We clean warehouses and large shops under contract, mostly at night, and can no longer staff those shifts. We want a driverless floor scrubber-sweeper for our own fleet, looked after by our own workshop.

1. Sixty machines a year, at a middle price: cost matters, but a machine that stands still costs us more.
2. In one pass it sweeps a path of at least 0.9 m and scrubs at least 0.6 m of it. It works along walls and racking. It picks up litter up to 20 mm and holds at least 4 litres of it.
3. It carries 100 litres of clean water and takes the dirty water back. The floor behind it is fit to walk on, also in bends.
4. It works for 3 hours on a charge and reaches at least 1 m/s.
5. It charges by itself at our docks. Each has two contact plates, 60 mm square, 180 mm apart and centred 355 mm above the floor, on arms 300 mm long.
6. It is at most 2.0 m long, 1.3 m wide and 1.45 m high, weighs at most 400 kg empty, and turns round in a 2.2 m aisle.
7. It climbs dry 8% ramps with a full tank. Protection is IP23.
8. It notices a person lying on the floor (200 mm high), stops when touched in front, and stops before a loading-dock edge with all its wheels still on the floor. Staff can stop it by hand.
9. With the power off, one person can push it with 500 N. Its front takes a 1,000 N push low down.
10. A cleaner empties and rinses it, and changes the scrubbing brushes, without tools.

---

I size everything at the brief's limit: 400 kg empty plus 100 kg of water. An 8% ramp then takes 500 × 9.81 × 0.08 = 392 N, and rolling at 2% adds 98 N. That is 490 N, or 61 Nm on a wheel of 125 mm radius.

**Which wheel stays dry**

The tight aisle leaves two layouts: two driven rear wheels with a castor in front, or one front wheel that drives and steers. Both turn about the middle of the rear axle. But the rear wheels run at 360 to 440 mm from the middle, between the scrub deck's side blades, where its water spreads. The front wheel runs 260 mm ahead of the spray, on dry floor. So the front wheel drives, through a bought hub drive of 80 Nm (640 N) and 1.2 m/s, with a spring brake and a hand release for pushing.

I estimate that this wheel carries 37% of the laden mass, 1.8 kN. Turning it on the spot takes roughly 1.8 kN × 0.7 × 30 mm = 38 Nm. A 200 W servo gives 0.64 × 50 × 57/15 = 122 Nm through gearhead and chain, about 100 Nm after losses. At the 200 Nm peak the chain pulls 200/0.0864 = 2.3 kN, so the gearhead has a long nose that supports its shaft close to the sprocket.

With a side grip of 0.5, the 40 mm steering shaft sees 0.9 kN × 0.32 m, about 46 MPa. The one-sided fork is the slim piece. Its neck is 112 mm wide and carries 0.9 kN × 0.25 m plus 1.8 kN × 0.064 m. In 8 mm plate that would be about 285 MPa. The fork also carries the only brake, so 1.25 to the yield of S355 is too little. It is 12 mm thick, which brings 285 × (8/12)² = 127 MPa and leaves 6 mm above the tyre. I still want it load-tested first.

**Sweeping and scrubbing with the same brushes**

Disc brushes scrub well but push litter ahead of them, so they would need a separate sweeping unit. Two cylindrical brushes, 130 mm across and 690 mm long, do both jobs. They throw litter under a deflector and over the rear brush, through a 23 mm gap, into a drawer of 99 × 66 × 700 mm, or 4.6 litres.

The deck hangs on four parallel links. Its actuator pin floats in a slot, so the deck follows the floor by ±20 mm and presses with its own weight, estimated at 44 kg. Each brush then drags about 215 N × 0.35 = 75 N, and its motor gives 5.7 Nm / 0.065 m = 88 N. The margin is thin, so the drives limit current. The actuator's 1,500 N lifts the deck easily.

Two side brooms bring the edges in. Each leans 3° forward, so only its front arc sweeps and litter isn't thrown out again. A sprung pivot lets an obstacle push the broom 25° back and inward. A cam lifts it but never presses it down, so the broom bears by its own weight as it wears.

**A blade that trails**

A squeegee fixed to the frame would slide off the wet strip in a bend. Mine swings ±30° behind the axle, rolls ±3° to follow the floor, and rests on two castors that set how far the lips bend. Somebody will stand on it when it is raised. With 800 N at the blade, 580 mm from the lift pivot, and the actuator 145 mm from it, that is 3.2 kN, plus about 0.5 kN for the squeegee itself. The chosen actuator holds 5 kN. The bar sits under two hand knobs in slots open to the rear, so a snagged bar pulls out.

**Water, battery and electronics**

Side by side, the tanks would move 100 kg from one flank to the other during a shift. I stack them instead, recovery over clean, which keeps the load central and puts the dirty tank's lid at hand height. The price is a higher centre of gravity as the upper tank fills, so tipping in bends and on ramps must be calculated. Every 10 kPa of suction puts about 3.9 kN on that tank's roof, so four welded props hold its roof and floor apart.

Three hours at 2.2 kW is 6.6 kWh. The battery is 25.6 V and 300 Ah, 7.7 kWh. It stands on the frame between the axles and slides out sideways. The drives sit on a bulkhead behind the nose, reached by swinging off a side cover held by magnets. The wheel motor's cable hangs in a loop long enough for both steering locks, and deck and brooms have loops too.

**What sixty a year allows**

The frame is laser-cut plate and rectangular tube, welded. Deck and squeegee are mostly stainless because they live in dirty water. Large covers are vacuum-formed from 3.5 mm ABS, which asks for generous radii and draft and no undercuts. The tanks are rotationally moulded, with grooves to stiffen their walls. Shapes with slats, seats or wells, such as louvres, visor and belt guard, are injection-moulded. Wheels, brushes, actuators, motors and sensors are bought.

Assembly starts with the frame, steering and wheels, then brooms, guard, deck and squeegee. The tanks go in next and the upper frame is lowered over them. Bulkhead, battery, covers and head follow.

**Check against the brief**

The model below doesn't yet have the cliff sensors for sideways and reverse travel, the safety sensors for tail and flanks or the brooms' switching strips; all of these hold up its release.

- Price: not costed.
- Downtime: not shown; service lives and repair times are still to be estimated.
- Sweeping: the outermost bristles hang 11 mm off the floor because of the tilt. With 3 mm of bristle bend, a guess, the path is 0.97 m, and 0.9 m takes 1.5 mm: to be measured.
- Scrubbing: 0.68 m, met. Drawer 4.6 litres: met. Litter of 20 mm only just fits between the two brushes, and has to push aside a front flap that hangs 12 mm off the floor: to be tested.
- Edges: to be tested. The squeegee is about 25 mm wider per side than the brooms and has to be pushed aside along a wall.
- Water: both tanks hold 100 litres by estimate; to be confirmed by filling. At the pump's full 4 l/min a tank lasts 25 minutes, so the valve must dose.
- Dry floor in bends: to be tested.
- Run time: 7.7 kWh less a tenth in reserve, over 2.2 kW, is 3.1 h with a new battery. As 2.2 kW is an estimate and 5% of ageing already takes it under 3 h, it needs a larger battery or a lower draw. Speed 1.2 m/s: met.
- Dock: contacts at 180 and 355 mm, and the machine reaches 230 mm behind them, inside the 300 mm arms, so it fits: met. The pads are 38 mm across on 60 mm plates, so the machine has to dock within 11 mm: to be tested. The large drain hose passes only about 13 mm above the plates, and needs a clip there.
- Size: 1.77 × 1.15 × 1.30 m, or about 1.82 × 1.20 m with the squeegee swung: met. A turn needs 1.23 m for the front and 0.70 m for the swung squeegee, 1.93 m: met.
- Mass: budgeted at 320 kg, but the pieces add up to about 367 kg. Under 400 kg either way; to be weighed.
- Ramp: 61 of 80 Nm, met for torque. It needs a grip of about 0.31 at the front wheel, which the slope unloads; to be tested.
- IP23: to be tested.
- Lying person: the scanner looks out ahead at 131 mm, met there. Beside it, where a turn sweeps, the brooms block its view: missed, so the flanks need sensors too. Behind: missed. Two ultrasonic sensors at 330 mm look out 130 mm above a body 200 mm high, so the tail needs a safety sensor aimed down at the floor behind the squeegee. Its place has still to be worked out, and its range from the reversing speed. The dock's 300 mm arms leave only 70 mm free behind the machine, so it has to creep in there on a shorter range.
- Stopping by hand: two buttons on the console, met.
- Touch in front: the guard's switching pad covers the middle 540 mm, up to 259 mm high. Alone it would leave the bumper, 880 mm wide, without a switch. So a switching strip runs round the bumper from flank to flank, 284 to 316 mm above the floor. It stands out 12 mm and the lamps 5 mm, so a leg meets the strip first. From 1.2 m/s, though, the machine runs on for 0.52 m against 12 mm of pad: near people it has to slow down, to under 0.1 m/s unless the bumper gets deeper. The brooms have no switch: missed there. Each needs a switching strip across its front, still to be worked out and then tested along racking. A switch on the broom's pivot won't do, as racking swings it just as a foot does.
- Dock edge: met ahead, missed sideways and in reverse. Stopping from 1.2 m/s at 1.8 m/s² takes 0.40 m plus 0.12 m of reaction. Beams that dip 35° would meet the floor only 390 mm ahead of the wheel's axis. Mine dip 15° from 146 mm up and meet it 545 mm ahead of the sensors, 0.72 m ahead of the axis. With a quarter less grip, stopping takes 0.53 + 0.12 = 0.65 m, which is still inside that. Whether the sensors read dark and shiny floors at so flat an angle, and let the crest of a ramp pass, is to be tested. Both beams look forward; sideways and in reverse only the map keeps the wheels off an edge. A map is no safeguard: cliff sensors must also cover sideways and reverse travel, and their places, clear of the swinging squeegee, and their reach have still to be worked out.
- Pushing: 57 MPa in each leg of the handle and up to 135 MPa in the post that carries it, against 235 MPa for S235, so the strength is met for a push in the middle. Pushed at the grip's end, the post sees up to 238 MPa and must get a thicker wall. Whether 500 N moves the machine with deck and squeegee still down is to be tested. With the front wheel crosswise it won't, as that takes 1.8 kN × 0.7 = 1.3 kN: a way to turn it by hand must be added.
- Guard: pushed at the middle of its lower edge, each post carries 500 N × 177 mm, 86 of the 235 MPa of S235: met there. Pushed at one end, the nearer post takes 1.34 kN and 231 MPa, so the posts have to be thicker; the guard's screws and the plates above and below are to be tested.
- Daily care: drawer, brushes, squeegee bar, drain hoses and lid need no tools: met. Side brooms and squeegee lips still need a key.

design.py (build123d, millimetres) builds the pieces and their assembly, and ends with product, the parts list, where each made piece names the folder of its shop programs. Part 1 of 6:

FILE: design.py
"""Driverless sweeper-scrubber. x to its left, y rearward, z up; the origin is on the floor under the rear axle."""
import math
from collections import defaultdict
from contextlib import contextmanager
from functools import cache

from build123d import *


# ---------------------------------------------------------------- sizes: covers
WALL = 3.5  # formed ABS
SEAM, GLUE_LINE = 2, 0.15
MOULD_DRAFT, SHUT_OFF = 1, 3  # the lean of a moulding's walls, and of its open sides
LEAN = 2  # the flanks lean in toward the top
BELT_X, BELT_FRONT, BELT_REAR, BELT_LOW = 442, -1087, 351, 280
BELT_CORNER = ((352, -1087), (442, -950))  # the bumper's corner facet
BELT_ROUNDS, BELT_EDGE = (95, 170, 130), 13  # front, side and rear corner; top edge
SHELF_Z, SHELF_RISE = 428, 3  # the bumper's top
BUMPER_END, BUMPER_SEAM_X, HAIRLINE, JOINER_W, BUMPER_TILT = -788, 314, 1, 50, 20
SHELF_REAR, SPINE_NOTCH = -1006.5, [(118, -1065, 19), (160, -1049, 14), (175, -980, 10)]
SHELF_OPENING = [(350, SHELF_REAR, 9), (350, -950), (392, -850, 20), (392, -760)]  # the nose stands in it
QUARTER_SEAM = ((-249, 280), (-162, 500))
PILLAR_SEAM = ((42, 553), (244, 453))
REAR_PANEL_X = 335  # where the rear panels meet quarters and pillars
ARCH_R, FLARE_R, FLARE_H, FLARE_DRAFT = 177, 245, 15, 70
ARCH_FOOT, ARCH_TAIL = 248, 228
BAY = [(-1000, 411), (55, 508, 125), (240, 1090), (-1000, 1090)]  # the opening that the side cover fills
BAY_DEPTH, BAY_DRAFT, BAY_LIP, LIP_DEPTH, CREASE_R = 45, 20, 12, 41, 5
PILLAR_X, PILLAR_LEAN, PILLAR_REAR, PILLAR_R, PILLAR_TOP = 435, 4.5, 332, 110, 985
SIDE_X, SIDE_LOW = 425, 446
SIDE_TOP = ((-473, 1054), (171, 1035))
BROW_Z = 966
INSET = [(-560, 505), (-462, 854, 50), (300, 989), (300, 505)]
INSET_DEEP = [(-492, 737), (-458, 848, 45), (300, 983), (300, 741)]
CHANNEL = [(-700, 380), (-530, 548), (40, 800), (60, 942), (300, 984), (300, 380)]
ISLAND = [(-700, 507), (12, 580, 85), (142, 1040), (-700, 1040)]
INSET_DEPTHS, CHANNEL_DEPTH = (3, 13), 27
GRIP_NOTCH = [(130, 850, 8), (220, 825), (245, 903), (154, 927, 8)]  # for the fingers, in the channel's shade at the cover's rear edge
NOSE_FOOT, NOSE_LEAN, NOSE_X, NOSE_LOW, NOSE_END = (-1002, 440), 15.5, 341, 428, -740
HOOD_POINT, HOOD_SLOPE, SHOULDER_R = (-789, 1014), 18, 130
SPINE_FOOT, SPINE_KNEE, SPINE_END, SPINE_EDGE = (-1063, 431), (-1012, 904), (-872, 993), 12
SPINE_SIDE = [(100, 904), (106, 550), (116, 431)]  # the edge of its face at knee, waist and foot, as (x, z)
SPINE_ROOT, FOOT_CORNER = [(131, 860), (127, 600), (162, 431)], (154, -1049)  # where its flank meets the nose; the foot flares out to this corner
CAMERA_Z, CAMERA_WINDOW, BEZEL, BEZEL_WALL, CAMERA_SUNK = 808, (104, 104, 16), (140, 140, 18), 2.5, 4
SCOOP, SCOOP_DEPTH, SCOOP_DRAFTS = (82, -104, 82), 12, (66, 30, 30, 30)  # round the camera: half width, lower and upper edge
CAMERA_SCREWS = [(u * 21, v * 21) for u in (-1, 1) for v in (-1, 1)]
RECESS = [(159, 456), (333, 456), (333, 882), (133, 858), (129, 600)]  # its inner wall carries the spine's flank on
RECESS_DEPTH, RECESS_DRAFT, RECESS_EDGE = 58, 17, 9
LINER_FLANGE = (118, 445, 341, 915)
LOUVRE_FACE = [(420, -23), (472, 17), (598, 17), (618, 47), (638, 47), (674, 145)]  # sill, grille, shelf and ledge: height, and depth behind the nose
LOUVRE_WALL, GRILLE, GRILLE_DEPTH, SLAT_Z, SLAT_PITCH, SLATS, SLAT_T = 3, (172, 477, 319, 591), 17, 500, 31, 3, 4.4
TRIM_X, TRIM_PROUD, TRIM_RIDGE, TRIM_BEVELS, TRIM_ROUND = 342, (6, -2), 53, (19, 42), 250  # pairs: along the nose, along the hood
TRIM_EDGE = [(-838, 443), (-681, 960, 70), (-474, 1033)]
ROOF_Z, ROOF_X, ROOF_EDGE = 1108, 348, 8
ROOF_REAR, ROOF_CORNER = ((292, 1108), (347, 1040)), ((407, 280), (340, 350), (345, 205))
HEAD_FRONT, HEAD_MID, HEAD_SWEEP, HEAD_EDGE = -890, 98, 26, 9
HEAD_LOW, HEAD_CHIN, HEAD_TOP, HEAD_X, HEAD_LEAN = 1045, 1062, 1176, 322, 19
HEAD_SEAM, HEAD_TAIL = -682, ((-645, 1176), (-500, 1112))
NECK, NECK_GAP = [(65, -875), (150, -790), (156, -680)], 1
LID_LOW, LID_TOP, LID_EDGE = 1118, 1224, 16
LID = [(130, -300), (250, -195), (250, 195)]
LID_DRAFT, TANK_WALL = 18, 6
CONSOLE_X, CONSOLE_Y, CONSOLE_TOP, CONSOLE_SLOPE = 228, (203, 288), 1174, 48
LAMP_X, LAMP_Z, LAMP, LAMP_PANEL = 223, 356, (88, 36), (578, 70)
LIGHT_BAR, LIGHT_BAR_W = ((165, 880), (330, 903)), 17
LAMP_STUDS, BAR_STUDS, SCREEN_STUDS = ([(-u, 0), (u, 0)] for u in (26, 55, 60))  # M5
SIDE_LIGHT, SIDE_LIGHT_W = [(-461, 755), (-440, 820), (112, 920)], 13
HOOD_SCREWS = (200, -760, -700)  # x; along the hood for nose and top cover
MAST_NOTCH, CONSOLE_OPENING = (130, -625), (195, 213, 278)
REAR_HOLES = {"drain": (170, 689), "fill": (-110, 651), "camera": (-110, 915)}
CLIP_X, CLIP_Z = 255, {"large": 1003, "small": 840}  # each drain hose ends above its tank's top water level
DOCK_X, DOCK_Z, DOCK_D, DOCK_Y, DOCK_T, DOCK_FEET = 90, 355, 48, 338, 3, [(-15, 0), (15, 0)]  # the charging contacts, on a bracket of the frame
REAR_SENSOR = (275, 330)
FAN_AT, FAN_FEET = (231, 540), [(u * 35.75, v * 35.75) for u in (-1, 1) for v in (-1, 1)]  # behind the louvres
HEAD_WINDOW, HEAD_EYE = (160, 68), (122, 1113)  # the middle plate; the side cameras along their facets
HEAD_SCREWS = [(u * 70, v * 24) for u in (-1, 1) for v in (-1, 1)]  # in the plate's corners; they hold the depth camera
EYE_DEPTH, EYE_DRAFTS, PANE_SEAT, PANE_T = 18, (12, 20, 12, 45), 0.8, 2
BRACKET_T, BRACKET_W, BRACKET_REACH, BRACKET_LEG, PILLAR_REACH = 3, 40, 60, 42, 64  # bonded to the covers
LIDAR_Y, LIDAR_D, LIDAR_H, RING_D, RING_H = -796, 130, 80, 156, 36
SCREEN_AT, STOP_X, KEY_X = (0, 1158), 112, -170  # on the console
FILLER_Y, CAP_D, CAP_Z = 70, 124, (1260, 1302)
HANDLE_D, HANDLE_BEND, HANDLE_KNEE, HANDLE_TOP, HANDLE_LOW, HANDLE_SCREWS = 30, 60, 1100, (256, 1238), 870, (895, 975)

# ---------------------------------------------------------------- sizes: chassis
SIDES = {1: "left", -1: "right"}
PLATE = 8  # hangers, links and cheeks
TIGHT, CUP_TIGHT = 0.01, 0.05  # seats of ball bearings, K7, and of taper cups, P7
CLINCH = {5: (6.4, 8.7, 2), 6: (8.7, 11, 4)}  # self-clinching nuts: hole, body, height
NUT_HOLE, NUT_HEAD, STUD_L = 7, 0.6, 15  # blind rivet nuts and clinch studs, M5
TAKE_UP = 2  # motors slide so far each way to tension chain and belts
CLIP_RISE, CLIP_REACH = 10.3, 16  # P-clip: the cable over its foot, the screw beside the cable
CAP, BUTTON, SHOULDERS = "ISO4762", "ISO7380", {"short": 10.2, "middle": 20, "long": 40}
END_WASHERS = {5: (20, 3), 6: (26, 3), 10: (33, 3), 12: (44, 6)}  # diameter, thickness
RAIL_X, RAIL_W, RAIL_H, RAIL_WALL, RAIL_LOW, RAIL_Y = 300, 40, 60, 3, 335, (-1040, 255)
CROSS_Y = (-1020, -730, -140, 100, 235)
NOSE_PLATE_T, NOSE_PLATE, NOSE_PORT_D, AXLE_PLATE_T = 8, (308, -1066, -725), 50, 12
FLOOR_T = 3
FLOOR = [(300, -630), (300, -735), (358, -735), (358, -850, 8), (426, -850, 8), (426, 235), (395, 295), (340, 325)]
FLOOR_WINDOWS = [(-250, -560, -25, -390), (25, -560, 250, -390), (-250, -315, -25, -195), (25, -315, 250, -195), (-255, -100, -30, 60), (-255, 135, 255, 200)]
RAIL_OUT, RAIL_TOP = RAIL_X + RAIL_W / 2, RAIL_LOW + RAIL_H
FLOOR_Z, UNDER_NOSE = RAIL_TOP + FLOOR_T, RAIL_LOW - NOSE_PLATE_T
FLANK_BRACKETS = {"Bumper": (-822,), "Skirt": (-700, -300), "Quarter": (-165, 170)}
NOSE_BRACKET_X, TAIL_BRACKET_X, SIDE_MAGNETS, PILLAR_BRACKETS, TONGUES = 68, 220, (-420, -150), (725, 835), (-500, -230)
WHEEL_R, WHEEL_W, WHEEL_X, TYRE_BORE, HUB_W = 150, 80, 400, 226, 64
FENDER_X, FENDER = 410, [(200, 156), (255, 156), (277, 275), (240, 395), (165, 395), (178, 275)]
GUARD_Y, GUARD_X, GUARD_WING, GUARD_LOW, GUARD_T = -1110, 274, (337, -1066), 150, 5
PAD_T, PAD_BEVEL = 12, 18  # the switching pad on the guard's face; its ends run on in the wings
STRIP_Z, STRIP_END, STRIP_LEAD = (284, 316), -900, 300  # the switching strip round the bumper, as thick as the pad; its ends on the flanks; the height of its lead
GUARD_POST_AT, GUARD_POST_H, SPLITTER_AT, SPLITTER_FEET = (160, -1050), 58, (80, -1062), [(-20, 0), (20, 0)]
SCANNER_AT, SCANNER_TOP, SCANNER_W, SCAN_Z = (-115, -1070), 196, 60, 131  # it looks out under the guard, well below a lying person's 200 mm
SCANNER_FEET, SCANNER_HUNG, SCANNER_WEB, SCANNER_T = [(-20, -15), (20, -15)], [(-18, 18), (18, 18)], -1022, 4
CLIFF_X, CLIFF_LOW, CLIFF_DEPTH, CLIFF_DIP, CLIFF_SCREWS = 190, 142, 21, 15, (164, 182)  # their beams meet the floor 720 ahead of the wheel's axis
GUARD_TOP = UNDER_NOSE - GUARD_POST_H

# steering and traction
STEER_Y, DRIVE_R, DRIVE_W = -925, 125, 90
FORK_X, FORK_TOP, FORK_T, DRIVE_PCD, DRIVE_MOTOR_D = 58, 268, 12, 150, 120
SHAFT_FLANGE, SHAFT_PCD, SHAFT_TOP = 12, 72, 428
TAPER_D, TAPER_BORE, TAPER_T, TAPER_SEATS = 68, 40, 19, (327, 395)  # bearing 32008
HEAD_TUBE, HEAD_TUBE_D, HEAD_TUBE_FLANGE, HEAD_TUBE_PCD, CAP_PCD = (298, 420), 86, 130, 108, 77
CHAIN_PITCH, CHAIN_ROLLER, CHAIN_LINKS, CHAIN_TEETH, SPROCKET_T, SPROCKET_HUB = 9.525, 6.35, 70, (15, 57), 5.3, 22  # chain 06B-1
SERVO_BEARING, SERVO_PCD, SERVO_NOSE = 125, 70, 44  # where the servo stands, seen from the steering axis; the nose carries its output bearings down to the chain
LOCK, LOCK_R, LOCK_BEARING, LOCK_T = 95, 68, 45, 12  # a screw's head on the large sprocket meets two stops
CHAIN_Z = FORK_TOP + SHAFT_FLANGE + SPROCKET_T / 2
CHAIN_CASE, CASE_WALL, CASE_EAR, CASE_CUP_D = (98, 49), 2.5, 3, 43  # the chain guard's radii at its rim
ENCODER_Z, ENCODER_FEET = 18, [(0, -24), (0, 24)]  # over the head tube
FRAME_CLIP, FORK_CLIP_Z = (215, -880), 200  # the ends of the wheel motor's cable loop

# brooms
BROOM_Y, BROOM_D, BROOM_DISC, BROOM_Z, BROOM_PCD = -962, 410, 268, (82, 115), 55
BROOM_TILT, TILT_SET, TILT_SCREWS, TILT_SLOT = 3, 2, (283.5, 330), 8.4  # it leans forward, so that only its front arc sweeps; the tilt can be set so far each way
BROOM_SWING, POD_PIVOT, POD_STOP, POD_HUB = 25, (-66, -58), 34, (32, 36)  # an obstacle swings the pod back and inward about this pivot; the stop pin's radius; the hub's diameter and length
CARRIER_GAP, POD_POSTS = 7, ((-18, -66), (-60, 53))  # over the lid; the return spring's posts on carrier and lid
POD_D, POD_Z, POD_PLATE, POD_PCD, POD_MOTOR_PCD = 140, (124, 210), 8, 128, 84
POD_PORT, POD_PORT_D, MAST_PORT_D = (-22, 49), 15, 30  # for the leads of broom motor and lidar
ARM_REACH, ARM_PIVOTS, BROOM_LIFT, BROOM_POST = 150, (272, 320), 25, (20, 30)
ARM_T, ARM_W, ARM_PIN_D, ARM_BUSH_D, ARM_BUSH_FLANGE = 12, 38, 16, 20, 2  # hanger, links and pivots take 800 N on a wall roller
CAM_Z, CAM_D, CAM_THROW, CAM_W = 437, 56, 20, 21  # it lifts the broom by 25, or lets it down by 25 as it wears
CAM_PIN, CAM_STRAP_T, BROOM_FLOAT = (82, 127), 6, 20  # the strap's pin, from the arm's pivot; its slot lets the broom ride up by 25
CAM_SCREW_Z, CAM_SCREW_END = CAM_W - 4.5, 23
LIFT_MOTOR_HOLES = [(-14, -22), (-14, 22), (34, -22), (34, 22)]
WALL_ROLLER_D, WALL_ROLLER_H, WALL_ROLLER_REACH, WALL_ROLLER_ANGLE = 100, 28, 125, 46
LINK_W, PIN_D, BUSH_D, BUSH_FLANGE = 24, 10, 12, 1
LINK_GAP = PLATE + 2 * BUSH_FLANGE
ARM_GAP = ARM_T + 2 * ARM_BUSH_FLANGE
BROOM_X, BROOM_POST_X, ARM_Y = 346, RAIL_OUT + ARM_T + ARM_GAP + BROOM_POST[0] / 2, BROOM_Y + ARM_REACH

# scrub deck
DECK_X, DECK_Y, DECK_TOP, DECK_T, DECK_EDGES = 438, (-686, -246), 156, 2.5, (55, 30)
ROLLER_Y, ROLLER_R, ROLLER_L, CORE_D, CORE_BORE = (-572, -422), 65, 690, 70, 60  # litter flies over the rear one, through 23 mm, into the hopper
DEFLECTOR, DEFLECTOR_SLOPE, DEFLECTOR_T = (-520, 119), 26, 2  # its ridge, as (y, z)
END_X, END_T, IDLER_T, ROLLER_PCD = 355, 6, 4, 64
BELT_PITCH, BELT_TEETH, PULLEY_TEETH, BELT_W, BELT_PLANE = 5, 110, (18, 48), 15, -384  # belt HTD 5M
BRUSH_MOTOR_Z, BRUSH_MOTOR_PCD = 204, 70
DECK_LINK_X, DECK_HANGER_Y, DECK_PIVOT_Y, DECK_PIVOTS, DECK_LIFT = 250, -760, -540, (200, 264), 80
DECK_RAM_Y, DECK_RAM_Z, DECK_FLOAT, CLEVIS = -665, (220, 505), 20, 24  # at work the deck floats so far up and down, and its weight presses the brushes
RAMS = {"deck": ("Actuator", 205, 100, 183), "squeegee": ("Short actuator", 221, 25, 150)}  # piece, pins apart at the inner end switch, stroke, case length
DOOR_X, DOOR_T, DOOR_LOW, DOOR_HINGES, DOOR_PLAY = 476, 3, 46, (-616, -316), 1
LATCH_AT, LATCH_PIN_D, LATCH_REACH, LATCH_TRAVEL = (454, 70), 6, 3.5, 5  # a sprung pin behind each door, as (x, z); it stands so far out of its keeper
BLADE_Y, BLADE_T, STRAP_T, STRAP_Z, RUB_TOP, BLADE_SCREWS = (-694, -238), 6, 3, (44, 77), 105, (-669, -466, -263)
FLAP_X, FLAP_Z, FLAP_SCREWS = 410, (12, 58, 95), (-380, -190, 0, 190, 380)
HOPPER_Y, HOPPER_X, HOPPER_T, HOPPER_LIP, HOPPER_PLAY, GRIP_Z = (-352, -250), 350, 1.5, 100, 2, 110
END_SCREW_X, IDLER_SCREWS = 385, (-600, -510)
SHIELD_X, SHIELD_T, SHIELD_SCREWS = -410, 1.5, [(-426, -540), (-426, -400)]  # the fixed guard before the rollers' pulleys
SPRAY_Y, SPRAY_X, SPRAY_INLET, SPRAY_JETS = -665, 340, 150, (-280, -140, 0, 140, 280)
STRAINER_AT, STRAINER_D, STRAINER_H = (365, -420), 108, 70
STRAINER_FEET, VALVE_AT = [(-46, -46), (-46, 46)], (60, -496)
GUARD_SCREWS = [(-398, 236), (-334, 236)]  # belt guard
HINGE_L, HINGE_LEAF, HINGE_T, HINGE_RISE, HINGE_HOLES = 80, 30, 4, 13, (22, 28)

# squeegee
BAR_X, BAR_TOP, BAR_T, BAR_LOW, BAR_END_X = 562, 85, 5, 28, 544
BAR_ARCS = {"front": (1750, 412), "rear": (1300, 470)}  # radius, and y in the middle
LIP_T, LIP_STRAP_T, LIP_TOP, LIP_SCREWS, LIP_SCREW_Z, TIP_ROLLER_X, KNOB_X = 4, 2, 78, (-480, -320, -160, 0, 160, 320, 480), 55, 525, 160
END_CLAMP_X, END_CLAMP, END_CLAMP_SCREWS = 510, (20, 44, 4), [(0, -12), (0, 12)]  # they hold the front lip's ends, which bend most
SWING_Y, SWING, SWING_STOP, STOP_PIN_D, SWING_ARM_T, SWING_HUB = 60, 30, 110, 20, 8, (100, 180)
SWING_PIN_D, SWING_BUSH_D, SWING_BUSH_L, SWING_HUB_D, SWING_PLAY = 30, 34, 22, 50, 0.15  # the play is left when the bushes are pressed in
ARM_RIB_X, ARM_RIB_T, ARM_RIB_H, ARM_REAR = 25, 6, 32, 460  # the raised squeegee bears 800 N
SPRING_POSTS, SPRING_POST_D, SPRING_EYE_D, SPRING_Z = (200, 385), 12, 4, 124  # the centring spring's posts on lift web and swing arm, as y
SPRING = {"wire": 3, "outer": 24, "active_coils": 30, "free_length": 129, "fitted_length": SPRING_POSTS[1] - SPRING_POSTS[0] - SPRING_POST_D}  # 110 N, and 200 N at full swing
POD_SPRING = {"wire": 3.5, "outer": 24, "active_coils": 17, "free_length": 97, "fitted_length": round(math.dist(*POD_POSTS) - SPRING_POST_D, 2)}  # 155 N, which outweighs the broom's drag; 300 N swung aside
ROLL, ROLL_Y, ROLL_SHANK, ROLL_TAIL = 3, 305, (44, 22, 55), 20  # the bar rolls so far each way to follow the floor; the hub's rear end; the pin's collar and shank; the ribs' tails are its stops
ROLL_Z = BAR_TOP - SWING_HUB_D / 2
CASTOR_AT, CASTOR_R, CASTOR_TRAIL = (250, 557), 25, 16  # the knob that sets each castor stands out behind the bar
CASTOR_SET, STEM_D, STEM_PITCH, THIN_NUT = 7, 12, 1.75, (18, 6)  # its stem screws it so far up or down, which sets the lips' bend; a thin nut locks it
LIP_BEND, SQUEEGEE_FLOAT = 4, 8  # at work the bar sinks so far onto its castors, and the actuator's pin stands in the middle of the levers' slots
CASTOR_Z = CASTOR_R + LIP_BEND
LIFT_PIVOT, LIFT_X, LIFT_PIN, SQUEEGEE_STROKE = (-140, 130), 52, (-125, 275), 21

# tanks, upper frame and electrics
TUBE, TUBE_WALL, POST_X, FOOT_T, FOOT_SCREWS = 25, 2.5, 342, 6, (26, 48)
STAY_Y, REAR_STAYS, STANDOFF_X, STANDOFF_L, STANDOFF_STUD = -412, (532, 930), 255, 80, 12
HINGE_STANDOFFS = (-STANDOFF_X, -190, 190, STANDOFF_X)
POST_TOP = ROOF_Z - WALL - STANDOFF_L - NUT_HEAD
POST_Y = (-603.5, PILLAR_REAR - WALL - STANDOFF_L - NUT_HEAD - TUBE / 2)
MAGNET_D, MAGNET_T = 16, 4.5
HANDLE_X, HANDLE_Y = POST_X + (TUBE - HANDLE_D) / 2, POST_Y[1] + (TUBE + HANDLE_D) / 2 + 1
BULKHEAD_T, BULKHEAD_X, BULKHEAD_SCREWS, BULKHEAD_PORTS, GROMMET_D = 5, 355, (490, 735, 980), [(0, 735), (292, 735)], 56
BULKHEAD_Y, HOOD_PORT_X = POST_Y[0] - TUBE / 2 - NUT_HEAD - BULKHEAD_T, 100
MAST_Y, MAST_W, MAST_T, MAST_SCREWS, RING_PCD, LIDAR_PCD = -711, 124, 4, (35, -655), 143, 96
CLEAN_LITRES = 100
CLEAN_X, CLEAN_LEAN, CLEAN_Y, TANK_SPLIT, TANK_EDGE, CLEATS, CLEAT_SCREW = 350, 1, (-358, 220), 697, 16, (-90, 90), 28
RECOVERY_X, RECOVERY_Y, RECOVERY_TOP, COLLAR_TOP = 325, (-385, 220), 1095, 1109.5  # it takes the clean tank's 100 l before its switch trips
SUMP_W, SUMP_Y, SUMP_DEPTH, SUMP_DRAFT, SUMP_FLARE, SUMP_PLAY = 126, 110, 50, 10, 14, 3  # round the drain; it lies in a notch of the clean tank
PROP_D, PROP_WALL, PROPS = 63, 3.8, [(x, y) for x in (-140, 140) for y in (-155, 58)]  # hold roof and floor apart against the vacuum, under the gasket
COLLAR = [(-190, -210, 50), (190, -210, 50), (190, 160, 50), (-190, 160, 50)]
MANHOLE_D, MANHOLE_Y, GASKET_RIM = 250, -25, (20, 39)  # the gasket's edges, inside the collar's
HOSE_D, THIN_HOSE_D, PORT_D, SMALL_PORT_D, AIR_PORT_Z, FILL_L = 44, 25, 44, 22, 1049, 150
BOSS_T, BOSS_THREADS = 2.5, {PORT_D: 38, SMALL_PORT_D: 18}  # flat enough for the upper frame to pass; pitch 1.5
CLEAN_DRAIN, OUTLET_AT, PUMP_AT, PUMP_FEET = (-170, 434), (-190, -60), (110, -20), [(-36, -30), (-36, 30), (36, -30), (36, 30)]
LEVEL_SWITCHES = {"clean": (250, 445), "recovery": (-250, 982)}
LID_HINGE_Y, LID_HINGE_X, LID_PLATE_T, SHIM_T, GASKET_T, LID_SCREWS = -330, 80, 5, 1, 9, [(-100, -250), (-35, -250), (35, -250), (100, -250)]
HINGE_BAR_X, HINGE_BAR_T, HINGE_BAR_SCREWS = 124, 6, [(x, z) for x in (-75, 0, 75) for z in (1030, 1065)]
BATTERY, BATTERY_Y, MAT_T, BATTERY_STRAPS = (640, 220, 280), -474, 3, (-484, -388)  # it slides out to either side, between post and tank
VACUUM_Y, VACUUM_SHELF, VACUUM_PCD, SHELF_SCREWS = -532, 722, 170, [(-170, 750), (-170, 790), (-80, 750), (-80, 790)]
VACUUM_X, SHELF_T, MOUNT_H, EXHAUST_X = -125, 3, 20, -352
ELBOW_R, ELBOW_RISE, ELBOW_BORE, FLOAT_REACH, FLOAT_DROP = 40, 75, 41.8, 45, 125
CAMERA_BARREL = 44
BOARD, BOARD_T, BOARD_AT, BOARD_HOLES, BOARD_STANDOFF = (170, 125), 1.6, (170, 770), (160, 115), 12
UNITS = {  # on the bulkhead: width, height, depth, fins; places
    "Traction drive": ((170, 120, 55, 9), [(-200, 490)]),
    "Servo drive": ((130, 80, 38, 7), [(-250, 655), (-100, 655), (150, 470)]),
    "Navigation computer": ((200, 120, 55, 14), [(-150, 905)]),
    "Safety controller": ((130, 80, 45, 0), [(170, 920)]),
    "Converter": ((110, 70, 32, 6), [(-272, 778)]),
    "Contactor": ((80, 70, 60, 0), [(75, 610), (-67, 490), (272, 490)]),  # main, vacuum, charging
    "Precharge contactor": ((80, 70, 60, 0), [(285, 925)]),  # in series with the main one
    "Lamp driver": ((60, 50, 24, 0), [(-292, 905)]),
    "Fuse box": ((120, 90, 35, 0), [(28, 905)]),
    "Fuse holder": ((100, 44, 35, 0), [(175, 615)]),
    "Service plug": ((80, 70, 28, 0), [(278, 625)]),
}


# ---------------------------------------------------------------- modelling helpers
def sin(degrees):
    return math.sin(math.radians(degrees))


def cos(degrees):
    return math.cos(math.radians(degrees))


def tan(degrees):
    return math.tan(math.radians(degrees))


def outline(corners):
    """A face from corners (u, v) or (u, v, radius)."""
    points, edges, ends = [Vector(c[0], c[1]) for c in corners], [], []
    for k, corner in enumerate(corners):
        p = points[k]
        a, b = (points[k - 1] - p).normalized(), (points[(k + 1) % len(points)] - p).normalized()
        r, half = corner[2] if len(corner) > 2 else 0, a.get_angle(b) / 2
        ends.append((p + a * (r / tan(half)), p + (a + b).normalized() * (r / sin(half) - r), p + b * (r / tan(half))) if r else (p, p, p))
    for k, (start, middle, end) in enumerate(ends):
        if (end - start).length > 1e-6:
            edges.append(Edge.make_three_point_arc(start, middle, end))
        if (ends[(k + 1) % len(ends)][0] - end).length > 1e-6:
            edges.append(Edge.make_line(end, ends[(k + 1) % len(ends)][0]))
    face = Face(Wire(edges))
    return face if face.normal_at().Z > 0 else -face


def oblong(u0, v0, u1, v1, r=0):
    return [(u0, v0, r), (u1, v0, r), (u1, v1, r), (u0, v1, r)]


def centred(width, height, r=0, at=(0, 0)):
    return oblong(at[0] - width / 2, at[1] - height / 2, at[0] + width / 2, at[1] + height / 2, r)


def both_sides(half):
    """Corners of an outline that is symmetric about u = 0, from those of its right half."""
    return [*half, *[(-c[0], *c[1:]) for c in half[::-1]]]


def disc(d, at=(0, 0)):
    return Face(Wire.make_circle(d / 2, Plane((*at, 0))))


def shrunk(corners, by):
    """The corners of the outline that lies so far inside."""
    points = [Vector(c[0], c[1]) for c in corners]
    turn = math.copysign(1, sum(points[k - 1].cross(p).Z for k, p in enumerate(points)))
    moved = []
    for k, corner in enumerate(corners):
        a, b = (points[k] - points[k - 1]).normalized(), (points[(k + 1) % len(points)] - points[k]).normalized()
        p = points[k] + Vector(-a.Y - b.Y, a.X + b.X) * (turn * by / (1 + a.dot(b)))
        r = corner[2] if len(corner) > 2 else 0
        moved.append((p.X, p.Y, r and max(r - math.copysign(1, turn * a.cross(b).Z) * by, 1)))
    return moved


def prism(plane, shape, start, end):
    """A face, or an outline from corners, drawn on the plane and extruded between two heights over it."""
    face = outline(shape) if isinstance(shape, list) else shape.faces()[0]
    return Solid.extrude(plane.offset(start) * face, plane.z_dir * (end - start))


def pad(plane, corners, height, draft, inset=0, root=5):
    """A drafted pad on the plane (a pocket's room, if the height is negative), its faces moved in by inset."""
    way = math.copysign(1, height)
    wires = [plane.offset(way * level) * outline(shrunk(corners, level * tan(draft) + inset / cos(draft))).outer_wire() for level in (-root, abs(height) - inset)]
    return Solid.make_loft(wires, ruled=True)


def facet(point, normal):
    return Plane(point, z_dir=normal)


def slope(a, b):
    """The facet across the robot from (y, z) a to b; it faces to the left of that way."""
    return facet((0, *a), (0, a[1] - b[1], b[0] - a[0]))


def through(a, b, c):
    return facet(a, (Vector(b) - Vector(a)).cross(Vector(c) - Vector(a)))


def upright(a, b, z, lean):
    """The wall from (x, y) a to b at height z, leaning in; it faces to the right of that way."""
    out = Vector(b[1] - a[1], a[0] - b[0]).normalized()
    return facet((*a, z), out * cos(lean) + Vector(0, 0, sin(lean)))


def paired(*planes):
    return [side for p in planes for side in (p, facet((-p.origin.X, p.origin.Y, p.origin.Z), (-p.z_dir.X, p.z_dir.Y, p.z_dir.Z)))]


def hull(facets, inset=0, rounds=(), edge=0):
    """The convex body behind the facets, moved in by inset. rounds: (facet, facet, radius); edge: the radius of all other edges."""
    sunk = edge or inset
    body = Solid.make_box(1400, 2000, 1600, Plane((-700, -1300, -100)))
    for plane in facets:
        body = body.cut(prism(plane, centred(8000, 8000), -sunk, 4000)).solid()
    for a, b, radius in rounds:
        on = lambda e, plane: all(abs(plane.to_local_coords(e @ t).Z + sunk) < 1e-3 for t in (0, 0.5, 1))
        body = body.fillet(radius - sunk, [e for e in body.edges() if on(e, a) and on(e, b)])
    return body.offset_3d([], edge - inset, kind=Kind.ARC).solid() if edge else body


def hollow(plane, corners, depth, drafts, grown, edge, corner=0):
    """A pocket's room behind the plane, grown by a wall. Each side has its own draft; edge and corner are the radii at its floor and between its sides."""
    points, walls = [plane.from_local_coords(c[:2]) for c in corners], []
    for p, q, draft in zip(points, points[1:] + points[:1], drafts):
        walls.append(facet(p, (q - p).normalized().cross(plane.z_dir) * cos(draft) - plane.z_dir * sin(draft)))
    rounds = [(walls[k - 1], wall, corner) for k, wall in enumerate(walls) if corner]
    return hull([*walls, plane.offset(-depth).reverse(), plane.offset(edge + 2)], -grown, rounds, edge)


def creased(body, inset, chosen, wall=None):
    """The body with those sharp edges rounded whose middles are chosen. wall: that of a moulding, whose inside corners get half of it."""
    outside, inside = (1.5 * wall, 0.5 * wall) if wall else (CREASE_R, CREASE_R)
    ridges, valleys = [], []
    for edge in body.edges().filter_by(lambda e: chosen(e @ 0.5)):
        faces = [f for f in body.faces() if any(edge.is_same(e) for e in f.edges())]
        normals = [f.normal_at(edge @ 0.5) for f in faces]
        if len(faces) == 2 and normals[0].get_angle(normals[1]) > 20:
            (valleys if body.is_inside(edge @ 0.5 + (normals[0] - normals[1]) * 0.2) else ridges).append(edge)
    for edges, radius in ((ridges, outside - inset), (valleys, inside + inset)):
        if edges:
            body = body.fillet(radius, [min(body.edges(), key=lambda e: e.distance_to(edge @ 0.5)) for edge in edges])
    return body


def block(x0, x1, y0, y1, z0, z1):
    return prism(Plane.XY, oblong(x0, y0, x1, y1), z0, z1)


def drill(plane, spots, d, start=-30, end=30):
    """Holes square to the plane, in the piece that is being built."""
    add([prism(plane, disc(d, spot), start, end) for spot in spots], mode=Mode.SUBTRACT)


def grid(us, vs):
    return [(u, v) for u in us for v in vs]


def about(centre, spots):
    return [(centre[0] + u, centre[1] + v) for u, v in spots]


def ring(d, count, first=0):
    return [(d / 2 * cos(first + 360 * k / count), d / 2 * sin(first + 360 * k / count)) for k in range(count)]


def folded(plane, path, t, start, end, r=None):
    """Sheet of thickness t that lies to the left of the path, bent to the inner radius r, between two heights over the plane."""
    r, points = r or t, [Vector(*p) for p in path]
    ways = [(b - a).normalized() for a, b in zip(points, points[1:])]
    near, far = [], []
    for p, a, b in zip(points, ways[:1] + ways, ways + ways[-1:]):
        turn, q = a.cross(b).Z, p + Vector(-a.Y - b.Y, a.X + b.X) * (t / (1 + a.dot(b)))
        near.append((p.X, p.Y, (abs(turn) > 1e-6) * (r + t * (turn > 0))))
        far.append((q.X, q.Y, (abs(turn) > 1e-6) * (r + t * (turn < 0))))
    return prism(plane, near + far[::-1], start, end)


def slot(a, b, width):
    along = (Vector(*b) - Vector(*a)).normalized() * (width / 2)
    across = Vector(-along.Y, along.X)
    corners = (Vector(*a) - along - across, Vector(*b) + along - across, Vector(*b) + along + across, Vector(*a) - along + across)
    return outline([(p.X, p.Y, width / 2) for p in corners])


def curved_slot(points, width):
    """Along the arc through three points."""
    with BuildSketch() as sketch:
        SlotArc(Edge.make_three_point_arc(*points), width)
    return sketch.sketch.face()


def slotted(spots, width, angle):
    """Slots that let a motor slide in that direction."""
    du, dv = TAKE_UP * cos(angle), TAKE_UP * sin(angle)
    return [slot((u - du, v - dv), (u + du, v + dv), width) for u, v in spots]


def wrap(r1, r2, span):
    """The line round two circles, the first about the origin, the second further along x."""
    a = math.asin((r1 - r2) / span)
    p, q = Vector(r1 * math.sin(a), r1 * math.cos(a)), Vector(span + r2 * math.sin(a), r2 * math.cos(a))
    low_p, low_q = Vector(p.X, -p.Y), Vector(q.X, -q.Y)
    return Wire([Edge.make_line(p, q), Edge.make_three_point_arc(q, (span + r2, 0), low_q), Edge.make_line(low_q, low_p), Edge.make_three_point_arc(low_p, (-r1, 0), p)])


def section(corners):
    """Half the section of a round piece, from corners (diameter, z) or (diameter, z, chamfer)."""
    points, half = [Vector(c[0] / 2, 0, c[1]) for c in corners], []
    for k, (p, corner) in enumerate(zip(points, corners)):
        half += [p + (points[n % len(points)] - p).normalized() * corner[2] for n in (k - 1, k + 1)] if len(corner) > 2 else [p]
    return Face(Wire.make_polygon(half))


def rod(d, start, end, at=(0, 0), plane=Plane.XY):
    return prism(plane, disc(d, at), start, end)


def box_tube(width, height, wall, length):
    """Along z from 0."""
    return prism(Plane.XY, outline(centred(width, height, 2 * wall)) - outline(centred(width - 2 * wall, height - 2 * wall, wall)), 0, length)


def hexagon(across):
    return ring(across / cos(30), 6)


def both(body):
    """A body on the left, and its image on the right."""
    return [body, body.mirror(Plane.YZ)]


def mirrored(part):
    """The piece for the right side."""
    with BuildPart() as other:
        add(part.mirror(Plane.YZ))
    return other.part


# ---------------------------------------------------------------- the skin: each body is given with its faces moved in by a wall
def flank(x, z, lean):
    """A leaning side plane on which u is y and v is, near enough, z."""
    return Plane((x + z * tan(lean), 0, 0), x_dir=(0, 1, 0), z_dir=(cos(lean), 0, sin(lean)))


def front(y, z, lean):
    """A plane that faces forward and leans back, on which u is x, and v is z at the height z."""
    return Plane((0, y - z * sin(lean), z - z * cos(lean)), x_dir=(1, 0, 0), z_dir=(0, -cos(lean), sin(lean)))


def back(y, z, lean):
    """Likewise facing rearward: u is -x."""
    return Plane((0, y + z * sin(lean), z - z * cos(lean)), x_dir=(-1, 0, 0), z_dir=(0, cos(lean), sin(lean)))


def on_nose(x, z):
    return x, NOSE_FOOT[1] + (z - NOSE_FOOT[1]) / cos(NOSE_LEAN)


def seen_at(plane, x, z):
    """The point of a plane that is seen from the front at x and z."""
    return plane.intersect(Axis((x, 0, z), (0, 1, 0)))


BELT, SIDE, PILLAR = flank(BELT_X, BELT_LOW, LEAN), flank(SIDE_X, SIDE_LOW, LEAN), flank(PILLAR_X, PILLAR_SEAM[1][1], PILLAR_LEAN)
BUMPER, NOSE = front(BELT_FRONT, BELT_LOW, LEAN), front(*NOSE_FOOT, NOSE_LEAN)
SPINE = front(*SPINE_FOOT, math.degrees(math.atan2(SPINE_KNEE[0] - SPINE_FOOT[0], SPINE_KNEE[1] - SPINE_FOOT[1])))
TAIL, BACK = back(BELT_REAR, BELT_LOW, LEAN), back(PILLAR_REAR, PILLAR_SEAM[1][1], 0)
HOOD = Plane((0, HOOD_POINT[0] * (1 - cos(HOOD_SLOPE)), HOOD_POINT[1] - HOOD_POINT[0] * sin(HOOD_SLOPE)), x_dir=(1, 0, 0), z_dir=(0, -sin(HOOD_SLOPE), cos(HOOD_SLOPE)))
SHELF = facet((0, BELT_FRONT, SHELF_Z), (0, -sin(SHELF_RISE), cos(SHELF_RISE)))
BUMPER_PULL = Plane((0, BELT_FRONT, BELT_LOW), x_dir=(1, 0, 0), z_dir=(0, -sin(BUMPER_TILT), cos(BUMPER_TILT)))  # the middle length leans back on its tool
ROOF, BROW = Plane.XY.offset(ROOF_Z), back(ROOF_CORNER[1][1], BROW_Z, LEAN)
DESK = back(CONSOLE_Y[1], ROOF_Z + 8, CONSOLE_SLOPE)
CHEEK = Plane((HEAD_MID, HEAD_FRONT, 0), x_dir=(cos(HEAD_SWEEP), sin(HEAD_SWEEP), 0), z_dir=(sin(HEAD_SWEEP), -cos(HEAD_SWEEP), 0))
FACE = Plane.XZ.offset(-HEAD_FRONT)
SHOULDER = through(*[(SIDE.from_local_coords(p).X, *p) for p in SIDE_TOP], (ROOF_X, SIDE_TOP[0][0], ROOF_Z))  # the bevel between roof and side


@cache
def bumper_skin(inset):
    corners, sides = paired(upright(*BELT_CORNER, BELT_LOW, LEAN)), paired(BELT)
    rounds = [(BUMPER, c, BELT_ROUNDS[0]) for c in corners] + [(c, s, BELT_ROUNDS[1]) for c, s in zip(corners, sides)]
    return hull([BUMPER, *corners, *sides, SHELF], inset, rounds, BELT_EDGE)


def bay_rim(skin, plane, inset):
    rim = plane.offset(-inset) * outline(shrunk(BAY, -inset * (1 / cos(BAY_DRAFT) - tan(BAY_DRAFT)))).outer_wire()
    return [edge for edge in skin.edges() if all(rim.distance_to(edge @ t) < 0.01 for t in (0, 0.5, 1))]


@cache
def belt_skin(inset):
    sides = paired(BELT)
    with BuildPart() as skin:
        add(hull([*sides, TAIL], inset, [(s, TAIL, BELT_ROUNDS[2]) for s in sides]))
        add(pad(BELT, BAY, -BAY_DEPTH, BAY_DRAFT, -inset), mode=Mode.SUBTRACT)
        fillet(bay_rim(skin, BELT, inset), CREASE_R - inset)
        low, high = FLARE_R + 8 * tan(FLARE_DRAFT) - inset / cos(FLARE_DRAFT), FLARE_R - (FLARE_H - inset) * tan(FLARE_DRAFT) - inset / cos(FLARE_DRAFT)
        add(Solid.make_cone(low, high, FLARE_H + 8 - inset, Plane(BELT.from_local_coords((0, WHEEL_R, -8)), x_dir=-BELT.y_dir, z_dir=BELT.z_dir)))  # flare of the wheel arch
    return skin.part


@cache
def pillar_skin(inset):
    sides = paired(PILLAR)
    with BuildPart() as skin:
        add(hull([*sides, BACK], inset, [(s, BACK, PILLAR_R) for s in sides]))
        add(pad(PILLAR, BAY, -BAY_DEPTH, BAY_DRAFT, -inset), mode=Mode.SUBTRACT)
        fillet(bay_rim(skin, PILLAR, inset), CREASE_R - inset)
    return skin.part


@cache
def side_skin(inset, crease=CREASE_R):
    with BuildPart() as core:  # it lies one crease's radius under the skin
        add(hull([SIDE], crease))
        for corners, depth in zip((INSET, INSET_DEEP), INSET_DEPTHS):
            add(pad(SIDE, corners, -depth, 50, -crease), mode=Mode.SUBTRACT)
        island = pad(SIDE, ISLAND, 6, 47, crease, CHANNEL_DEPTH + 8)
        add(pad(SIDE, CHANNEL, -CHANNEL_DEPTH, 45, -crease, 2).cut(island), mode=Mode.SUBTRACT)
        add(block(300, 500, -900, 260, 400, 1100), mode=Mode.INTERSECT)
    return core.solid().offset_3d([], crease - inset, kind=Kind.ARC)


@cache
def trim_skin(inset):
    def bevel(k, angle):
        """A facet that falls away from the side by the angle, from a ridge along the nose (0) or the hood (1)."""
        plane, along = ((NOSE, 700), (HOOD, -650))[k]
        out = (plane.z_dir - SIDE.z_dir * plane.z_dir.dot(SIDE.z_dir)).normalized()
        return facet(SIDE.offset(-TRIM_RIDGE).intersect(Axis(plane.from_local_coords((0, along, TRIM_PROUD[k])), (1, 0, 0))), SIDE.z_dir * cos(angle) + out * sin(angle))

    lips, bevels = [bevel(0, 75), bevel(1, 75)], [bevel(*pair) for pair in enumerate(TRIM_BEVELS)]
    roof = facet((TRIM_X, 0, ROOF_Z), (sin(3), 0, cos(3)))
    with BuildPart() as skin:
        add(hull([*bevels, SIDE.offset(1.5)], inset) & hull(bevels, inset, [(*bevels, TRIM_ROUND)]))
        add(hull(lips, inset, [(*lips, SHOULDER_R + TRIM_PROUD[0])]), mode=Mode.INTERSECT)
    body = creased(skin.solid(), inset, lambda p: TRIM_X - 12 < p.X < TRIM_X + 38 and -100 < p.Z < 1400)
    return (body & hull([roof, SHOULDER], inset, [(roof, SHOULDER, ROOF_EDGE)])).solid(), bevels[0]  # its top end lies flush with the top cover


@cache
def nose_skin(inset):
    (knee, waist, foot), (high, middle, low) = ([seen_at(plane, *p) for p in points] for plane, points in ((SPINE, SPINE_SIDE), (NOSE, SPINE_ROOT)))
    corner, rear = (*FOOT_CORNER, SPINE_FOOT[1]), back(-700, 0, 0)
    half, below, above = SCOOP
    with BuildPart() as skin:
        add(hull([SPINE, slope(SPINE_KNEE, SPINE_END), *paired(through(knee, waist, high)), HOOD.offset(-2), rear], inset, edge=SPINE_EDGE))
        add(hollow(camera_seat(), oblong(-half, below, half, above), SCOOP_DEPTH, SCOOP_DRAFTS, inset, 3, 22), mode=Mode.SUBTRACT)
        fillet(skin.faces().filter_by(SPINE).sort_by(Axis((0, 0, 0), SPINE.z_dir))[-1].inner_wires()[0].edges(), CREASE_R - inset)
        add(hull([SPINE, *paired(through(foot, corner, waist), through(corner, low, middle)), Plane.XY.offset(middle.Z + 60), rear], inset, edge=SPINE_EDGE))  # flare of the foot
        add(hull([NOSE, HOOD], inset, [(NOSE, HOOD, SHOULDER_R)]))
    return creased(skin.solid(), inset, lambda p: SPINE_SIDE[2][0] < abs(p.X) < FOOT_CORNER[0] + 50 and p.Y < HOOD_POINT[0] and p.Z > BELT_LOW)


@cache
def roof_skin(inset):
    (a, b, c), z = ROOF_CORNER, SIDE_TOP[1][1]
    corner = [upright(a, b, BROW_Z, LEAN), through((*a, z), (*b, z), (*c, ROOF_Z))]
    return hull([ROOF, HOOD, slope(*ROOF_REAR), BROW, *paired(SIDE, SHOULDER, *corner)], inset, edge=ROOF_EDGE)


def head_facets():
    return [Plane.XY.offset(HEAD_TOP), *paired(flank(HEAD_X, HEAD_LOW, HEAD_LEAN))]


@cache
def visor_skin(inset):
    """It leaves its mould forward and a little upward: sides and floor narrow toward the front"""
    (top, side, _), heel = head_facets(), HOOD.from_local_coords((0, HEAD_SEAM, 2 * NECK_GAP))
    side, floor = facet((HEAD_X, heel.Y, HEAD_LOW), side.z_dir + Vector(0, -sin(MOULD_DRAFT), 0)), facet(heel, (0, -sin(2 * MOULD_DRAFT), -cos(2 * MOULD_DRAFT)))
    chins = [facet(p.from_local_coords((0, HEAD_CHIN + 4)), p.z_dir + Vector(0, 0, -1.2)) for p in (FACE, CHEEK)]
    neck = [upright(a, b, HEAD_LOW, 0) for a, b in zip(NECK, NECK[1:])]
    with BuildPart() as skin:
        add(hull([top, FACE, chins[0], *paired(side, CHEEK, chins[1]), floor, back(-600, 0, 0)], inset, edge=HEAD_EDGE))
        add(hull([front(NECK[0][1], 0, 0), *paired(*neck), Plane.XY.offset(HEAD_CHIN + 20), back(-620, 0, 0)], inset, edge=8))
        add(both(hollow(CHEEK, cheek_pocket(), EYE_DEPTH, EYE_DRAFTS, inset, 2, 8)), mode=Mode.SUBTRACT)
    return creased(skin.solid(), inset, lambda p: p.Y < HEAD_SEAM, WALL)


@cache
def fairing_skin(inset):
    return hull([*head_facets(), slope(*HEAD_TAIL)], inset, edge=HEAD_EDGE)


@cache
def lid_skin(inset):
    plan = both_sides(LID)
    walls = [upright(a, b, LID_LOW, LID_DRAFT) for a, b in zip(plan, plan[1:] + plan[:1])]
    with BuildPart() as skin:
        add(hull([*walls, Plane.XY.offset(LID_TOP), facet((0, 0, LID_LOW), (0, 0, -1))], inset, edge=LID_EDGE))
        add(pad(Plane.XY.offset(LID_LOW), shrunk(COLLAR, 35.6), -5, 3, inset, 12))  # the gasket is stretched round this
        if inset:
            fillet(skin.faces().filter_by(Plane.XY).sort_by(Axis.Z)[1].inner_wires()[0].edges(), inset - 0.5)
    return skin.part


@cache
def console_skin(inset):
    walls = [front(CONSOLE_Y[0], ROOF_Z, 5), back(CONSOLE_Y[1], ROOF_Z + 8, 5), *paired(flank(CONSOLE_X, ROOF_Z, 10))]
    return hull([*walls, DESK, Plane.XY.offset(CONSOLE_TOP)], inset, edge=6)


@cache
def liner_room(grown):
    room = hollow(NOSE.offset(-WALL), [on_nose(*p) for p in RECESS], RECESS_DEPTH, [RECESS_DRAFT] * len(RECESS), grown, RECESS_EDGE)
    return split(room, NOSE.offset(-WALL), Keep.BOTTOM, mode=Mode.PRIVATE).solid()


def louvre_skin(inset):
    """All that lies behind the louvre's face, with the grille sunk into it."""
    line = [(seen_at(NOSE.offset(-depth), 0, z).Y, z, 4) for z, depth in LOUVRE_FACE]
    profile = [line[0][:2], *line[1:-1], line[-1][:2], (BULKHEAD_Y, line[-1][1]), (BULKHEAD_Y, line[0][1])]
    skin = (prism(Plane.YZ, shrunk(profile, inset), 60, 400) - grille_room(inset)).solid()
    return creased(skin, inset, lambda p: RECESS[0][0] < p.X < RECESS[1][0] and LOUVRE_FACE[1][0] < p.Z < LOUVRE_FACE[2][0], LOUVRE_WALL)


@cache
def grille_room(grown):
    plane, (x0, z0, x1, z1) = NOSE.offset(-LOUVRE_FACE[1][1]), GRILLE
    corners = [tuple(plane.to_local_coords(seen_at(plane, x, z)))[:2] for x, z, _ in oblong(x0, z0, x1, z1)]
    return hollow(plane, corners, GRILLE_DEPTH, (NOSE_LEAN + 6, 20, 6 - NOSE_LEAN, 20), grown, 2, 6)


# Trim lines, as seen along each cover's pull
def bay_edge(plane, by):
    """The bay's outline, so far inside its rim."""
    return outline([(y, plane.from_local_coords((y, v, -by / tan(BAY_DRAFT))).Z, r) for y, v, r in shrunk(BAY, by)])


def seam_point(seam, z, gap=0):
    (y0, z0), (y1, z1) = seam
    return y0 + (y1 - y0) * (z - z0) / (z1 - z0) + gap, z


def skirt_trim():
    return outline([(BUMPER_END + SEAM, BELT_LOW), seam_point(QUARTER_SEAM, BELT_LOW, -SEAM), seam_point(QUARTER_SEAM, 600, -SEAM), (BUMPER_END + SEAM, 600)]) - bay_edge(BELT, BAY_LIP)

def quarter_trim():
    (y, z), arch = PILLAR_SEAM[1], math.sqrt(ARCH_R ** 2 - (ARCH_FOOT - WHEEL_R) ** 2)
    corners = [(*QUARTER_SEAM[0],), (-arch, ARCH_FOOT), (arch, ARCH_FOOT), (ARCH_TAIL, BELT_LOW, 20), (400, BELT_LOW), (400, z), (y, z, 20), seam_point(PILLAR_SEAM, 620), seam_point(QUARTER_SEAM, 620)]
    return outline(corners) - disc(2 * ARCH_R, (0, WHEEL_R)) - bay_edge(BELT, BAY_LIP)


def pillar_trim():
    (y, z), (y0, z0) = PILLAR_SEAM[1], seam_point(PILLAR_SEAM, 620)
    return outline([(y0, z0 + SEAM), (y, z + SEAM, 20), (400, z + SEAM), (400, PILLAR_TOP), (y0, PILLAR_TOP)]) - bay_edge(PILLAR, BAY_LIP)


def trim_trim():
    y = SIDE_TOP[0][0]
    return outline([(-1060, SHELF_Z + 4), *TRIM_EDGE[:2], (y, TRIM_EDGE[2][1]), (y, ROOF_Z - 11), (y - 30, ROOF_Z + 19), (-1060, ROOF_Z + 19)])


def side_trim():
    (y0, z0), (y1, z1) = SIDE_TOP
    (a, low), (b, knee, r), (_, high) = TRIM_EDGE
    edge = [(a + SEAM, low + SEAM), (b + SEAM, knee - SEAM, r), (y0 + SEAM, high - SEAM, 10), (y0 + SEAM, z0 - 4), (y1, z1 - 4), (y1, BROW_Z - SEAM, 6), (300, BROW_Z - SEAM), (300, low + SEAM)]
    return (outline(edge) - outline(GRIP_NOTCH)) & (bay_edge(BELT, BAY_LIP + SEAM) & bay_edge(PILLAR, BAY_LIP + SEAM))


def camera_seat():
    """The middle of the big camera's window, on the spine."""
    return Plane(seen_at(SPINE, 0, CAMERA_Z), x_dir=(1, 0, 0), z_dir=SPINE.z_dir)


def nose_windows():
    """As seen square to the spine."""
    recess = [(x, SPINE.to_local_coords(NOSE.from_local_coords((*on_nose(x, z), -WALL))).Y, RECESS_EDGE) for x, z in RECESS]
    return [*[outline([(s * x, v, r) for x, v, r in recess]) for s in (1, -1)], outline(centred(*CAMERA_WINDOW, (0, SPINE.to_local_coords(camera_seat().origin).Y)))]


def bumper_trim(rear=SHELF_REAR):
    seen = lambda y: BUMPER_PULL.to_local_coords(SHELF.offset(-WALL).intersect(Axis((0, y, 0), (0, 0, 1)))).Y
    return outline(oblong(-BUMPER_SEAM_X, -100, BUMPER_SEAM_X, seen(rear))) - outline(both_sides([(x, seen(y), r) for x, y, r in SPINE_NOTCH]))


def bumper_corner_trim():
    return outline(oblong(BUMPER_SEAM_X + HAIRLINE, -1200, 500, BUMPER_END)) - outline(both_sides(SHELF_OPENING))


def roof_trim():
    (y0, _), (y1, _) = SIDE_TOP
    x = SIDE.from_local_coords((0, SIDE_TOP[0][1], -WALL)).X
    edge = [(*MAST_NOTCH, 12), (MAST_NOTCH[0], NOSE_END + SEAM), (NOSE_X, NOSE_END + SEAM), (NOSE_X, y0 + SEAM, 11), (x, y0 + SEAM), (x, y1 + SEAM + 5, 11), (450, y1 + SEAM + 5), (450, 400)]
    return outline(both_sides(edge))


def roof_windows():
    """Round the recovery tank's collar and hinge bar, and under the console."""
    (half, near, far), neck = CONSOLE_OPENING, HINGE_BAR_X + 6
    return [outline(shrunk(COLLAR, 6)), outline(oblong(-neck, RECOVERY_Y[0] - 12, neck, COLLAR[0][1] + 30, 12)), outline(oblong(-half, near, half, far, 12))]


def rear_trim(low, high):
    return oblong(SEAM - REAR_PANEL_X, low, REAR_PANEL_X - SEAM, high)


def shell_of(skin, plane, trim, start, end=2000):
    """What a trim line leaves of a formed sheet, beyond a height over the plane."""
    keep = prism(plane, trim, start, end)
    return max((skin(0) & keep).cut(skin(WALL)).solids(), key=lambda s: s.volume)


# ---------------------------------------------------------------- covers, vacuum-formed and routed
# Every routed edge is then broken with a scraper; that isn't drawn
def make_bumper():
    with BuildPart() as bumper:
        add(shell_of(bumper_skin, BUMPER_PULL, bumper_trim(), 0))
        for spot in grid((LAMP_X, -LAMP_X), [LAMP_Z]):
            drill(BUMPER, [spot], 10, -8, 5)  # lamp leads
            drill(BUMPER, about(spot, LAMP_STUDS), 5.5, -8, 5)
        drill(BUMPER, [(SPLITTER_AT[0], STRIP_LEAD)], 6, -8, 5)  # lead of the switching strip
    return bumper.part


@cache
def make_bumper_corner_left():
    with BuildPart() as corner:
        add(shell_of(bumper_skin, Plane.XY, bumper_corner_trim(), BELT_LOW))
    return corner.part


def make_bumper_corner_right():
    return mirrored(make_bumper_corner_left())


@cache
def make_bumper_joiner_left():  # printed, and bonded behind the seam
    with BuildPart() as joiner:
        add(bumper_skin(WALL) & block(BUMPER_SEAM_X - JOINER_W / 2, BUMPER_SEAM_X + JOINER_W / 2, -1200, SHELF_REAR - 12, BELT_LOW + 3, 500))
        add(bumper_skin(WALL + BRACKET_T), mode=Mode.SUBTRACT)
    return joiner.part


def make_bumper_joiner_right():
    return mirrored(make_bumper_joiner_left())


def make_bumper_strip():
    """Pressure-sensitive, with two channels; it is bonded round the bumper and stands out further than the lamps."""
    with BuildPart() as strip:
        add(bumper_skin(-PAD_T) & block(-500, 500, -1200, STRIP_END, *STRIP_Z))
        add(bumper_skin(0), mode=Mode.SUBTRACT)
    return strip.part


@cache
def make_skirt_left():
    with BuildPart() as skirt:
        add(shell_of(belt_skin, Plane.YZ, skirt_trim(), REAR_PANEL_X))
        add(prism(BELT, BAY, -BAY_DEPTH - 2 * WALL, -LIP_DEPTH), mode=Mode.SUBTRACT)  # a blunt sill, behind which the side cover hooks
    return skirt.part


@cache
def make_quarter_left():
    with BuildPart() as quarter:
        add(shell_of(belt_skin, Plane.YZ, quarter_trim(), REAR_PANEL_X))
    return quarter.part


@cache
def make_pillar_left():
    with BuildPart() as pillar:
        add(shell_of(pillar_skin, Plane.YZ, pillar_trim(), REAR_PANEL_X))
    return pillar.part


@cache
def make_side_cover_left():
    with BuildPart() as cover:
        add(shell_of(side_skin, Plane.YZ, side_trim(), REAR_PANEL_X))
        drill(SIDE, [SIDE_LIGHT[1]], 6)  # lead of the side light
    return cover.part


@cache
def make_corner_trim_left():
    with BuildPart() as trim:  # formed ABS under bright paint
        add(shell_of(trim_body, Plane.YZ, trim_trim(), TRIM_X))
    return trim.part


def trim_body(inset):
    return trim_skin(inset)[0]


def light_bar_seat(s=1):
    (x0, v0), (x1, v1) = (on_nose(*end) for end in LIGHT_BAR)
    return Plane(NOSE.location * Pos(s * (x0 + x1) / 2, (v0 + v1) / 2) * Rot(0, 0, s * math.degrees(math.atan2(v1 - v0, x1 - x0))))


def drill_for_light_bar(s):
    drill(light_bar_seat(s), BAR_STUDS, 5.5, -8, 5)
    drill(light_bar_seat(s), [(0, 0)], 6, -8, 5)  # its lead


@cache
def make_liner_left():
    x0, z0, x1, z1 = LINER_FLANGE
    with BuildPart() as liner:
        add(prism(NOSE, oblong(*on_nose(x0, z0), *on_nose(x1, z1)), -2 * WALL, -WALL))
        add(liner_room(WALL))
        add(liner_room(0), mode=Mode.SUBTRACT)
        drill(NOSE, about(on_nose(*FAN_AT), ring(64, 14) + ring(39, 8)), 11, -120, 0)  # air for the fan
        drill(NOSE, about(on_nose(*FAN_AT), FAN_FEET), 5.5, -120, 0)
        drill_for_light_bar(1)
    return liner.part


def liner_plug():
    return liner_room(0) + prism(NOSE, oblong(0, 300, 500, 1100), -WALL, 20)


def make_skirt_right():
    return mirrored(make_skirt_left())


def make_quarter_right():
    return mirrored(make_quarter_left())


def make_pillar_right():
    return mirrored(make_pillar_left())


def make_side_cover_right():
    return mirrored(make_side_cover_left())


def make_corner_trim_right():
    return mirrored(make_corner_trim_left())


def make_liner_right():
    return mirrored(make_liner_left())


def make_nose():
    x, along, _ = HOOD_SCREWS
    with BuildPart() as nose:
        add(shell_of(nose_skin, SPINE, oblong(-NOSE_X, NOSE_LOW, NOSE_X, 1200), SPINE.to_local_coords(HOOD.intersect(Axis((0, NOSE_END, 0), (0, 0, 1)))).Z))
        add([prism(SPINE, window, -200, 10) for window in nose_windows()], mode=Mode.SUBTRACT)
        drill(HOOD, grid((x, -x), [along]), 5.5, -8, 5)
        for s in SIDES:
            drill_for_light_bar(s)
    with BuildPart() as own:
        add(SPINE.to_local_coords(nose.part))
    return own.part


def make_top_cover():
    x, _, along = HOOD_SCREWS
    with BuildPart() as cover:
        add(shell_of(roof_skin, Plane.XY, roof_trim(), BROW_Z))
        add([prism(ROOF, window, -10, 1) for window in roof_windows()], mode=Mode.SUBTRACT)
        drill(ROOF, [(s * HANDLE_X, HANDLE_Y) for s in SIDES], HANDLE_D + 8, -80, 1)
        drill(HOOD, grid((x, -x), [along]), 5.5, -8, 5)
        drill(ROOF, grid(HINGE_STANDOFFS, [STAY_Y]) + grid((STANDOFF_X, -STANDOFF_X), POST_Y[1:]), 5.5, -8, 5)
        drill(BACK, [(0, AIR_PORT_Z)], HOSE_D + 6, -30, 30)  # suction hose
    return cover.part


def make_rear_cover():
    with BuildPart() as cover:
        add(shell_of(pillar_skin, BACK, rear_trim(PILLAR_SEAM[1][1] + SEAM, BROW_Z - 2 * SEAM), -60))
        for name, (x, z) in REAR_HOLES.items():
            drill(BACK, [(-x, z)], CAMERA_BARREL + 1 if name == "camera" else HOSE_D + 6, -12, 5)
        drill(BACK, grid((STANDOFF_X, -STANDOFF_X), REAR_STAYS), 5.5, -12, 5)
        drill(BACK, [(-x, z) for x, z in about(REAR_HOLES["camera"], CAMERA_SCREWS)], 3.4, -12, 5)
    return cover.part


def make_rear_skirt():
    with BuildPart() as skirt:
        add(shell_of(belt_skin, BACK, rear_trim(BELT_LOW, PILLAR_SEAM[1][1]), -60))
        drill(BACK, [(-CLEAN_DRAIN[0], CLEAN_DRAIN[1])], THIN_HOSE_D + 1, 0, 30)
        drill(BACK, grid((DOCK_X, -DOCK_X), [DOCK_Z]), DOCK_D + 2, 0, 30)
        drill(TAIL, [(s * REAR_SENSOR[0], REAR_SENSOR[1]) for s in SIDES], 22.5, -8, 5)
    return skirt.part
